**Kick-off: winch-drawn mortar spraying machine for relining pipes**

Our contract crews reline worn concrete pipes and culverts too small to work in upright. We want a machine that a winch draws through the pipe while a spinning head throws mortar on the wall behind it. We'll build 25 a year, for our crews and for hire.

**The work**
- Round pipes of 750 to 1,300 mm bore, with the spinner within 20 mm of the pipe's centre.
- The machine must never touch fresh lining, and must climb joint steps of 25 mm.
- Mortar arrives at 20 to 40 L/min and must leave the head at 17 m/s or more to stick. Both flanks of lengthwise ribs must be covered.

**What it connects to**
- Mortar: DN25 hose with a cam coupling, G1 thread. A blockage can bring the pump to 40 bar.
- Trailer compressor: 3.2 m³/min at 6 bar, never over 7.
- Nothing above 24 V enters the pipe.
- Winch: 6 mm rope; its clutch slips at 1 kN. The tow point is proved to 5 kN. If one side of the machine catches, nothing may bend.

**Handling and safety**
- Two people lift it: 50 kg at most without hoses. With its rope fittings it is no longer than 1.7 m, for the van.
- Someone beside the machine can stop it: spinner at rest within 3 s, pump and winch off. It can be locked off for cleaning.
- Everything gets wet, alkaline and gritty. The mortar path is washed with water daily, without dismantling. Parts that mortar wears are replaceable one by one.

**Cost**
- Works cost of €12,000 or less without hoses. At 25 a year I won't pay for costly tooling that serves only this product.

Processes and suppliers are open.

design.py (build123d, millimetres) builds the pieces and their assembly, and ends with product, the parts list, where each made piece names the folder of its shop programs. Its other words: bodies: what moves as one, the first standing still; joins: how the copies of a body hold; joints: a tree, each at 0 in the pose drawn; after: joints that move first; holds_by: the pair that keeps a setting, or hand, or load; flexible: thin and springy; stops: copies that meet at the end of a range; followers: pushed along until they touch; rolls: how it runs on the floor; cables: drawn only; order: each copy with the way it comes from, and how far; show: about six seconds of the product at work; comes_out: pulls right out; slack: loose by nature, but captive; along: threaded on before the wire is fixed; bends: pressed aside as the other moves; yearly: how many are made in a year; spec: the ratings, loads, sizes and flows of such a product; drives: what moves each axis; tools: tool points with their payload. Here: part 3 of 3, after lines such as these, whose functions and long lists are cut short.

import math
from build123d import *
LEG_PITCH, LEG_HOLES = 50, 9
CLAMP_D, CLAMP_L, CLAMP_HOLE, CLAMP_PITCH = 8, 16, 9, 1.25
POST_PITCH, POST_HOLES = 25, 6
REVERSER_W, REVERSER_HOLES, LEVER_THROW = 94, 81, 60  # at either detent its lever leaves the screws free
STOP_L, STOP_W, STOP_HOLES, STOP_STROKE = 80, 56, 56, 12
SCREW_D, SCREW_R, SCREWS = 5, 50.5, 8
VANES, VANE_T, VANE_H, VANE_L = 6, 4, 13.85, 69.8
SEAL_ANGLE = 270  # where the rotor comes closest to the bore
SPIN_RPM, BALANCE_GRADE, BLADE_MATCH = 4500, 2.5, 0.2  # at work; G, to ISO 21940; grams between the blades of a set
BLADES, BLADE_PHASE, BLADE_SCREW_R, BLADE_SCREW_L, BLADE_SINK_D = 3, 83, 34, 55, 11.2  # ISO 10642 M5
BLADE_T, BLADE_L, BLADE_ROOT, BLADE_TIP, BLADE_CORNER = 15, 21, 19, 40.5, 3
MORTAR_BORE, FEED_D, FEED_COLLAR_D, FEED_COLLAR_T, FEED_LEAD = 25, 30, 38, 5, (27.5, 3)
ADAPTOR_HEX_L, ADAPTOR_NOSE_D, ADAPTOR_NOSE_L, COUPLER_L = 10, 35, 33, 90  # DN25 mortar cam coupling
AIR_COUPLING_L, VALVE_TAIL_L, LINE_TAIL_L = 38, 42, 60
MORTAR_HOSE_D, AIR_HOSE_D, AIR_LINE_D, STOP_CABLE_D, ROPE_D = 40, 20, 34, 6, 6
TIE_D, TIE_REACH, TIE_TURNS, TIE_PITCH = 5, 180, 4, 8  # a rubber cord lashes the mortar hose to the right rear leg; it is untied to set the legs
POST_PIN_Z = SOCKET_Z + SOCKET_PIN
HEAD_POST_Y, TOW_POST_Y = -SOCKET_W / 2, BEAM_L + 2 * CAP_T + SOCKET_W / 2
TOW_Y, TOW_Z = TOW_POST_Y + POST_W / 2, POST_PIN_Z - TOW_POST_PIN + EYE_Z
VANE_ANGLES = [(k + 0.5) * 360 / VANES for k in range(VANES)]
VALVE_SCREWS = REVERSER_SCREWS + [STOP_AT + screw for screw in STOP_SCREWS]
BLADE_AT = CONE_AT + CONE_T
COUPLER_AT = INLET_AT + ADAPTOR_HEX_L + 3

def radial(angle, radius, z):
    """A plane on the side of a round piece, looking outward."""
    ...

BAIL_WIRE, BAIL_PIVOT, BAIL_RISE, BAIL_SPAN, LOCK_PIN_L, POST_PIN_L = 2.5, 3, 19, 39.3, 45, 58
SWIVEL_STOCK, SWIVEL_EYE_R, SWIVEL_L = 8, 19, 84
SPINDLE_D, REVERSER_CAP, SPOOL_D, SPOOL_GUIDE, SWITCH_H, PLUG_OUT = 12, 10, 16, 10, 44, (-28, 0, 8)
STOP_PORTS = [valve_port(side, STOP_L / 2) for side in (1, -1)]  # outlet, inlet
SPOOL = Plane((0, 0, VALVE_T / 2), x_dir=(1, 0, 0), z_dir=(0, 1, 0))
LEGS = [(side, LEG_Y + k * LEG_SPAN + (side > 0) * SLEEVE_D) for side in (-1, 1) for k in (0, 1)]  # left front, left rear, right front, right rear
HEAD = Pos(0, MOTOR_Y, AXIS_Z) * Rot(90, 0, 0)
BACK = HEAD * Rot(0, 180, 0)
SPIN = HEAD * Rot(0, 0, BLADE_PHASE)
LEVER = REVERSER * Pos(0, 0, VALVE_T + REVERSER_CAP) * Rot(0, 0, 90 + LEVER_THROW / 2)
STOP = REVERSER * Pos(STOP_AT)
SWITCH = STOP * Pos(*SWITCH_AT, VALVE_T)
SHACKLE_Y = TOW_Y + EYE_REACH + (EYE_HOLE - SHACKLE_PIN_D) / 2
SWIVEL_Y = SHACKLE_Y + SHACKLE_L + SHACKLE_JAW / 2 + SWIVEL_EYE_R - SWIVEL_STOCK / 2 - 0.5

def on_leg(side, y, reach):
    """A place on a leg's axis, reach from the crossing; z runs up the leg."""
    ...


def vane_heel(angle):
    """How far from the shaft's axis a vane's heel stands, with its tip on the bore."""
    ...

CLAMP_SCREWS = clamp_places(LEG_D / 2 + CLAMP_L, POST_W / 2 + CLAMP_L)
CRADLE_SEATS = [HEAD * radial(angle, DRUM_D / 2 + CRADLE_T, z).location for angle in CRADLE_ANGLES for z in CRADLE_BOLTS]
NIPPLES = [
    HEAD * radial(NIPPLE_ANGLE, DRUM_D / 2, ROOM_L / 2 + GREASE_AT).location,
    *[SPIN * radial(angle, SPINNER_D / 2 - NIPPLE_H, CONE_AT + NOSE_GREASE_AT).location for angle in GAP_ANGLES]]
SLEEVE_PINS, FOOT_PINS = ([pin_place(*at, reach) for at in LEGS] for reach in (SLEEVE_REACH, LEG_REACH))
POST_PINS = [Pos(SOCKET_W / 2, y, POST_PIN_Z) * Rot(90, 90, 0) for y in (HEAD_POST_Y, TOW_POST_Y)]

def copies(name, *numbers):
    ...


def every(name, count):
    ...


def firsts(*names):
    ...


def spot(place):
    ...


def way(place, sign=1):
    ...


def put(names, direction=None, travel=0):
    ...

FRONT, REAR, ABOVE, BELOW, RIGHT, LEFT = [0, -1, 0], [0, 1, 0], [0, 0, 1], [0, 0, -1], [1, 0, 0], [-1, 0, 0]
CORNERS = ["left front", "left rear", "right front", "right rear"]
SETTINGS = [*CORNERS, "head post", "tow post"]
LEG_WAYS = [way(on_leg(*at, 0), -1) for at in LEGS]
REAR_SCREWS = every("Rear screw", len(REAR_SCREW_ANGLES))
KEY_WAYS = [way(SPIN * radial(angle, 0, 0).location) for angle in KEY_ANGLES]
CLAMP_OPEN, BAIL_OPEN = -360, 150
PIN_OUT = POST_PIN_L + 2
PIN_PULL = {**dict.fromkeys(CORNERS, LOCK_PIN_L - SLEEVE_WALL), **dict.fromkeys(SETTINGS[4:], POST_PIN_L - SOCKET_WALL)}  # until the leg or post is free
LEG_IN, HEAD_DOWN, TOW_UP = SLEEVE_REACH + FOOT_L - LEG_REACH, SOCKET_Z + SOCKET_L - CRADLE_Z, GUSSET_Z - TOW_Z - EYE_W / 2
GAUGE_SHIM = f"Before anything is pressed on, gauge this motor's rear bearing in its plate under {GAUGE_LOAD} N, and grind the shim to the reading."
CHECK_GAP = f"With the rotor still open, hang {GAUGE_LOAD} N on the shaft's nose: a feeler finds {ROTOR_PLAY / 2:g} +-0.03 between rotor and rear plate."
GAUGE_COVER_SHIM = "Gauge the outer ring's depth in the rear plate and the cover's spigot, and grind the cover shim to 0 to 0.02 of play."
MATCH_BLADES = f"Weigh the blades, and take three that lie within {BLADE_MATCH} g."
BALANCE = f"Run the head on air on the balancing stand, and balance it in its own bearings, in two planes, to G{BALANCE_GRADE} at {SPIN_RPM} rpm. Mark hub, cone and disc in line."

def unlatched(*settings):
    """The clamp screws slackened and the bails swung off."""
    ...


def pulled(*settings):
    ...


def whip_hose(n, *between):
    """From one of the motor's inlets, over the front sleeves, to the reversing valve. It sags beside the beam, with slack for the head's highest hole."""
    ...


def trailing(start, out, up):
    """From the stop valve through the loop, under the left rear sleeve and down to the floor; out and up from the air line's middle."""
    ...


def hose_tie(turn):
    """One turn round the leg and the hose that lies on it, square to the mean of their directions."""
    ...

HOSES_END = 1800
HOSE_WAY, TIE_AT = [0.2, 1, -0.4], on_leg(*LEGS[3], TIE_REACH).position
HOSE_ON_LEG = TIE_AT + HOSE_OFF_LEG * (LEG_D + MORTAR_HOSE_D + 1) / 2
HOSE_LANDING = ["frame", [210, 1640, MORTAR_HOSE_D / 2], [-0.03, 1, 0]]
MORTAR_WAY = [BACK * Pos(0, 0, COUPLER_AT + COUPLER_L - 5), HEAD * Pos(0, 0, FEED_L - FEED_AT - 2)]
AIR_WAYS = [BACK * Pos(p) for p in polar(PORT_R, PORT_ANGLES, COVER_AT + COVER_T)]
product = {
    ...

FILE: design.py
    # Pinned, legs go from -200 to 100 and the head from -75 to 50, which centres it in pipes of 670 to 1,460 mm; larger pipes take longer legs.
    # A pin carries each setting, and its clamp screw only takes out the play.
    "joints": [
        *[{"name": f"{name} clamp", "type": "screw", "on": "frame", "moves": f"{name} clamp", "at": spot(place), "axis": way(place, -1), "pitch": CLAMP_PITCH, "range": [8 * CLAMP_OPEN, 0], "comes_out": True}
          for name, place in zip(SETTINGS, CLAMP_SCREWS)],
        *[{"name": f"{name} pin", "type": "slide", "on": "frame", "moves": f"{name} pin", "at": spot(place), "axis": way(place), "range": [0, PIN_PULL[name]], "comes_out": True, "after": unlatched(name)}
          for name, place in zip(SETTINGS, SLEEVE_PINS + POST_PINS)],
        *[{"name": f"{name} bail", "type": "hinge", "on": f"{name} pin", "moves": f"{name} bail", "at": spot(place * Pos(0, 0, BAIL_PIVOT)), "axis": list(place.x_axis.direction), "range": [0, BAIL_OPEN],
           "holds_by": [f"Lock pin bail-{n}", f"Lock pin-{n}"]} for n, (name, place) in enumerate(zip(CORNERS, SLEEVE_PINS), 1)],
        *[{"name": f"{name} legs", "type": "slide", "on": "frame", "moves": f"{name} legs", "at": spot(on_leg(*LEGS[k], 0)), "axis": LEG_WAYS[k], "range": [LEG_IN, 2 * LEG_PITCH],
           "comes_out": True, "after": unlatched(*CORNERS[k:k + 2]) | pulled(*CORNERS[k:k + 2]), "holds_by": [f"Lock pin-{k + 1}", f"Leg-{k + 1}"]} for name, k in (("left", 0), ("right", 2))],
        *[{"name": f"{name} foot pin", "type": "hinge", "on": f"{name.split()[0]} legs", "moves": f"{name} foot pin", "at": spot(place), "axis": way(place), "slack": True}
          for name, place in zip(CORNERS, FOOT_PINS)],

        {"name": "head height", "type": "slide", "on": "frame", "moves": "head", "at": [0, HEAD_POST_Y, POST_PIN_Z], "axis": ABOVE, "range": [HEAD_DOWN, 2 * POST_PITCH],
         "comes_out": True, "after": unlatched("head post") | pulled("head post"), "holds_by": ["Post pin-1", "Head post-1"]},
        {"name": "tow height", "type": "slide", "on": "frame", "moves": "tow post", "at": [0, TOW_POST_Y, POST_PIN_Z], "axis": ABOVE, "range": [0, TOW_UP],
         "comes_out": True, "after": unlatched("tow post") | pulled("tow post"), "holds_by": ["Post pin-2", "Tow post-1"]},
        {"name": "shackle", "type": "hinge", "on": "tow post", "moves": "shackle", "at": [0, SHACKLE_Y, TOW_Z], "axis": RIGHT, "slack": True},
        {"name": "stop", "type": "slide", "on": "frame", "moves": "stop button", "at": spot(STOP * SPOOL.location), "axis": BELOW, "range": [0, STOP_STROKE], "holds_by": ["Stop button-1", "Stop valve-1"]},
        {"name": "reverse", "type": "hinge", "on": "frame", "moves": "reversing lever", "at": spot(LEVER), "axis": RIGHT, "range": [0, LEVER_THROW], "holds_by": ["Reversing lever-1", "Reversing valve-1"]},
        {"name": "spin", "type": "hinge", "on": "head", "moves": "spinner", "at": spot(HEAD), "axis": FRONT},
        *[{"name": f"vane {n}", "type": "slide", "on": "spinner", "moves": f"vane {n}", "at": spot(HEAD), "axis": way(SPIN * radial(angle, 0, 0).location),
           "range": [vane_heel(SEAL_ANGLE - BLADE_PHASE) - vane_heel(angle), vane_heel(SEAL_ANGLE - BLADE_PHASE + 180) - vane_heel(angle)]} for n, angle in enumerate(VANE_ANGLES, 1)],
    ],
    "bends": [[f"Lock pin bail-{n}", f"Leg sleeve-{n}"] for n in range(1, 5)],  # a bail is sprung off its pin's tip, then swung past the sleeve
    "stops": [
        {"joint": "left legs", "at": LEG_IN, "between": ["Foot socket-1", "Leg sleeve-1"]}, {"joint": "right legs", "at": LEG_IN, "between": ["Foot socket-3", "Leg sleeve-3"]},
        {"joint": "head height", "at": HEAD_DOWN, "between": ["Cradle-1", "Post socket-1"]}, {"joint": "tow height", "at": TOW_UP, "between": ["Tow eye-1", "Tow gusset-1"]},
        {"joint": "stop", "at": STOP_STROKE, "between": ["Stop button-1", "Stop valve-1"]}],
    # Inlet air from the kidney grooves throws the vanes out at the start. At 6 bar it pushes each with 168 N, as much as the air on its tip ever can,
    # so its swing (39 N at 4,500 rpm) keeps it on the bore. The other groove vents the slots as the vanes go in.
    "followers": [{"joint": f"vane {n}", "between": [f"Vane-{n}", "Motor body-1"], "toward": 1} for n in range(1, VANES + 1)],
    # Six rooms of 11.5 cm3 are filled each turn. With 6 bar at the head, silencers and return included, the air gives 5.8 N m at 4,500 rpm; vanes and seals take 1.3 to 2.5,
    # which leaves 3.3 to 4.4 (2.7 to 3.8 with both silencers half blocked). Throwing 40 L/min takes 1.1, and about as much again in shear, so it works at about 4.5 bar.
    # The peak is the mean over a turn below 1,500 rpm, where 5.5 or more is left. From rest, with the vanes at their worst, it gives 4.5 gross and 3.2 net.
    # Like other vane motors it has no governor: when the mortar stops, valves and throats choke it at 7,100 to 8,800 rpm (7 bar at the sled).
    # That is under the bearings' 10,000 rpm, and gives 22 m/s at the seals and 1.3 kN a blade.
    "drives": [{"joint": "spin", "by": ["Motor body-1", "Rotor-1"], "rated": 3.2, "peak": 5, "speed": SPIN_RPM * 6, "brake": False}],
    "tools": [{"on": "Spinner hub-1", "at": spot(HEAD * Pos(0, 0, BLADE_AT + BLADE_L / 2)), "payload_kg": 1}],
    "rolls": {"along": REAR, "wheels": []},  # it doesn't roll: the winch outside the pipe drags it on its skids, 0.15 to 1.3 m/min
    # Supply, from the trailer outside the pipe.
    #   Air, 2.8 m3/min at 6 bar, 7 bar at most, oiled: compressor, dump valve, regulator, one line of 25 mm bore; on the sled the stop valve, the reversing valve
    #   (together with the hoses they lose 0.5 bar), two whip hoses of 13, the motor's two inlets. The hose that is fed sets the direction.
    #   Three fifths of the air leave by the head's two silencers, the rest by the other hose and the return silencer.
    #   Stop circuit, 24 V, 0.1 A: the trailer's latching safety relay and its own stop button, the yellow cable (4 x 0.75 mm2, out and back for each of two channels),
    #   the pressure switch on the stop valve's outlet. The relay holds the contactors of pump and winch and, once they run, the dump valve.
    #   A blow on the red button shuts the line off at the sled and vents the 0.3 L beyond it; vanes and seals stop the spinner in 2 s or so. The switch opens at once,
    #   and pump and winch stop, as they do if the air fails or the cable is cut. Nothing restarts until the button is pulled and the relay is reset.
    #   A padlock through the spool keeps the air off while anyone greases, cleans or sets the head.
    #   Mortar, 20 to 40 L/min: pump, line of 50 mm bore, dark and blue hoses of 25, cam coupling, feed tube, spinner.
    #   Travel: winch with worm gear and brake, 6 mm wire rope, swivel, shackle, tow eye. The sled drags with 0.3 kN.
    #   The winch's clutch slips at 1 kN, and the swivel's pin breaks at 1.5 kN if it doesn't. On one snagged skid, fully out, that is 210 MPa in legs that yield at 355.
    "cables": [
        {"d": MORTAR_HOSE_D, "finish": "#8794a0 rubber", "through": [
            ["head", spot(BACK * Pos(0, 0, COUPLER_AT + COUPLER_L)), REAR], ["frame", [30, 450, 461], [0.17, 1, -0.42]], ["frame", list(HOSE_ON_LEG), HOSE_WAY], HOSE_LANDING]},
        *[{"d": TIE_D, "finish": "#4a4644 rubber", "through": hose_tie(turn)} for turn in range(TIE_TURNS)],
        {"d": MORTAR_HOSE_D, "finish": "#35383a rubber", "through": [
            HOSE_LANDING, ["frame", [173, 2300, MORTAR_HOSE_D / 2], REAR], ["frame", [190, 2900, MORTAR_HOSE_D / 2], [0.07, 1, 0]], ["frame", [248, 3440, MORTAR_HOSE_D / 2], [0.13, 1, 0]]]},
        {"d": AIR_HOSE_D, "finish": "#7d7464 rubber", "through": whip_hose(0, ([35, 280, 430], [0.1, 1, -1]), ([-45, 360, 295], [-0.7, 1, -0.6]))},
        {"d": AIR_HOSE_D, "finish": "#8a3028 rubber", "through": whip_hose(1, ([-66, 266, 345], [-0.08, 0.5, -1]), ([-65, 300, 245], [0, 1, -1.5]), ([-65, 410, 200], [0, 1, 0.2]))},
        {"d": AIR_LINE_D, "finish": "#8a3028 rubber", "through": trailing(STOP * STOP_PORTS[1] * Pos(0, 0, LINE_TAIL_L), 0, 0)},
        {"d": STOP_CABLE_D, "finish": "yellow rubber", "through": trailing(SWITCH * Pos(0, 0, SWITCH_H) * Pos(PLUG_OUT), (AIR_LINE_D + STOP_CABLE_D) / 2 + 0.5, 0)},
        {"d": ROPE_D, "finish": "steel", "through": [["shackle", [0, SWIVEL_Y + SWIVEL_L + SWIVEL_EYE_R + SWIVEL_STOCK / 2, TOW_Z], REAR], ["tow post", [0, HOSES_END, TOW_Z], REAR]]},
    ],
    "order": [
        put("Beam-1"), put("Beam cap-1", FRONT, 20), put("Beam cap-2", REAR, 20), put("Valve plate-1", LEFT, 20), put("Hose loop-1", LEFT, 20),
        put(every("Ridge", 2), ABOVE, 50), put(every("Saddle", 4), ABOVE, 130), *[put(sleeve, ABOVE, 200) for sleeve in every("Leg sleeve", 4)],
        *[put(f"Weld nut-{n}", REAR, 15) for n in range(1, 5)],
        *[step for n, side in ((1, FRONT), (2, REAR)) for step in (
            {"group": f"socket {n}", "steps": [put(f"Post socket-{n}"), put(f"Weld nut-{n + 4}", way(CLAMP_SCREWS[n + 3]), 15)]}, put(f"@socket {n}", side, 40))],
        put("Tow gusset-1", BELOW, 20),
        *[step for n, a in ((1, 1), (2, 3)) for step in (
            {"group": f"skid {n}", "steps": [put(f"Skid-{n}"), put([*copies("Foot socket", a, a + 1), f"Skid stub-{n}"], [-v for v in LEG_WAYS[a]], 30)]},
            {"group": f"legs {n}", "steps": [
                put(f"@skid {n}"), put(copies("Leg", a, a + 1), [-v for v in LEG_WAYS[a]], 70), put(copies("Leg plug", a, a + 1), [-v for v in LEG_WAYS[a]], 20),
                *[put([f"Lock pin-{k}", f"Lock pin bail-{k}"], way(FOOT_PINS[k - 5]), PIN_OUT) for k in (a + 4, a + 5)]]},
            put(f"@legs {n}", LEG_WAYS[a], 220),
            *[put([f"Lock pin-{k}", f"Lock pin bail-{k}"], way(SLEEVE_PINS[k - 1]), PIN_OUT) for k in (a, a + 1)])],
        put(every("Clamp screw", 4), REAR, 14),
        {"group": "tow post", "steps": [put("Tow post-1"), put("Tow eye-1", REAR, 20)]},
        put("@tow post", BELOW, 220), put("Post pin-2", RIGHT, PIN_OUT), put("Clamp screw-6", REAR, 14),
        {"group": "shackle", "steps": [put("Shackle-1"), {"put": ["Swivel-1"], "along": "Shackle-1"}]},
        put("@shackle", REAR, 50), put("Shackle pin-1", RIGHT, 50),
        {"group": "valves", "steps": [
            put(firsts("Reversing valve", "Reversing lever")), put(every("Valve tail", 2), FRONT, 20), put("Return silencer-1", REAR, 20), put("Valve union-1", REAR, 20),
            put(firsts("Stop valve", "Stop button"), REAR, 20), put("Line tail-1", REAR, 20), put("Pressure switch-1", LEFT, 15)]},
        put("@valves", LEFT, 60), put(every("Valve screw", len(VALVE_SCREWS)), LEFT, 70), put("Switch plug-1", LEFT, 15),
        {"group": "rotor", "steps": [
            put("Shaft-1"), put("Key-1", KEY_WAYS[0], 15), put("Key-2", KEY_WAYS[1], 15), put("Rotor-1", FRONT, 160), put("Spacer-1", FRONT, 95),
            *[put(f"Vane-{n}", way(SPIN * radial(angle, 0, 0).location), 25) for n, angle in enumerate(VANE_ANGLES, 1)]]},
        {"group": "body", "steps": [put("Motor body-1"), put(copies("Dowel", 1, 2), FRONT, 20), put(copies("Dowel", 3, 4), REAR, 20), put("Front gasket-1", FRONT, 20), put("Gasket-1", REAR, 20)]},
        {"group": "cover", "steps": [put("Cover-1"), put("Rear seal-1", FRONT, 30)]},
        {"group": "nose", "steps": [
            put("Nose cone-1"), put("Nose seal-2", REAR, 30), put("Lantern ring-1", REAR, 25), put("Nose seal-1", REAR, 20), put("Nose circlip-1", REAR, 15),
            *[put(f"Grease nipple-{n}", way(NIPPLES[n - 1]), 15) for n in (2, 3, 4)]]},
        {"group": "disc", "steps": [put("Spinner disc-1"), put("Deflector-1", REAR, 20)]},
        {"group": "head", "steps": [
            put("@rotor"), put("Rear plate-1", REAR, 50), put("Shim-1", REAR, 45) | {"first": GAUGE_SHIM},
            put(["Bearing inner ring-2", "Bearing outer ring-2"], REAR, 45), put("Shaft nut-2", REAR, 35) | {"then": CHECK_GAP},
            put("@body", FRONT, 170), put("Front plate-1", FRONT, 90), put(every("Front screw", SCREWS), FRONT, 50), put("Wave washer-1", FRONT, 85),
            put(["Bearing inner ring-1", "Bearing outer ring-1"], FRONT, 80), put("Front seal-1", FRONT, 65), put("Circlip-1", FRONT, 60), put("Seal sleeve-1", FRONT, 70), put("Wiper seal-1", FRONT, 55),
            put("Cover shim-1", REAR, 30) | {"first": GAUGE_COVER_SHIM}, put(["Cover O-ring-1", *every("Port O-ring", 4)], REAR, 30), put("@cover", REAR, 30), put(REAR_SCREWS, REAR, 70),
            put("Key-3", KEY_WAYS[0], 15), put("Key-4", KEY_WAYS[1], 15), put("Spinner hub-1", FRONT, 50), put("Shaft nut-1", FRONT, 30),
            put("@nose", FRONT, 15), put(every("Blade", BLADES), FRONT, 15) | {"first": MATCH_BLADES}, put("@disc", FRONT, 30), put(every("Blade screw", BLADES), FRONT, 65),
            put(every("Air coupling", 2), REAR, 20), put("Grease nipple-1", LEFT, 15),
            put("Feed tube-1", REAR, 240), put("Inlet seal-1", REAR, 10), put("Mortar chamber-1", REAR, 60),
            put(every("Chamber washer", 2), REAR, 20), put(every("Chamber screw", 2), REAR, 50), put(firsts("Cam adaptor", "Cam coupler"), REAR, 30),
            put(every("Silencer", 2), REAR, 20) | {"then": BALANCE}]},
        {"group": "head post", "steps": [put("Head post-1"), put("Cradle-1", ABOVE, 20)]},
        put("@head post", ABOVE, 120), put("Post pin-1", RIGHT, PIN_OUT), put("Clamp screw-5", REAR, 14),
        put("@head", ABOVE, 120),
        *[put(copies(name, a, a + 1), way(CRADLE_SEATS[a]), 25) for a in (1, 3) for name in ("Cradle washer", "Cradle bolt")],
    ],
    "show": [
        {"move": {"stop": STOP_STROKE}, "seconds": 0.2},
        {"move": unlatched(*SETTINGS), "seconds": 0.3},
        {"move": pulled(*SETTINGS), "seconds": 0.3},
        {"move": {"left legs": -4 * LEG_PITCH, "right legs": -4 * LEG_PITCH, "head height": -3 * POST_PITCH, "tow height": 5 * POST_PITCH}, "seconds": 1},
        {"move": {"left legs": 0, "right legs": 0, "head height": 0, "tow height": 0}, "seconds": 1},
        {"move": dict.fromkeys(pulled(*SETTINGS), 0), "seconds": 0.3},
        {"move": dict.fromkeys(unlatched(*SETTINGS), 0), "seconds": 0.3},
        {"move": {"stop": 0}, "seconds": 0.2},
        {"move": {"spin": 1080, "roll": 200}, "seconds": 1.4, "steady": True},
        {"move": {"reverse": LEVER_THROW}, "seconds": 0.3},
        {"move": {"spin": 0, "roll": 400}, "seconds": 1.4, "steady": True},
    ],
    "spec": {
        "grams": 39000,
        "mates": [["Mortar chamber-1", "G1"], ["Cover-1", "G3/8"]],
        # The eye's proof load, with the beam held and the swivel off; the hardest that one vane pushes on a jammed spinner; the pump against a blocked head.
        "loads": [{"on": "Tow eye-1", "newtons": 5000, "way": REAR}, {"joint": "spin", "newton_metres": 10}, {"in": "Mortar chamber-1", "bar": 40}, {"in": "Feed tube-1", "bar": 40}],
        "flows": [
            {"of": "mortar", "bar": 3, "in": spot(MORTAR_WAY[0]), "out": spot(MORTAR_WAY[1]), "bore": MORTAR_BORE - 1},
            *[{"of": "air", "bar": 6, "in": spot(inlet), "out": spot(exhaust)} for inlet, exhaust in zip(AIR_WAYS[:2], AIR_WAYS[2:])]],
    },
}
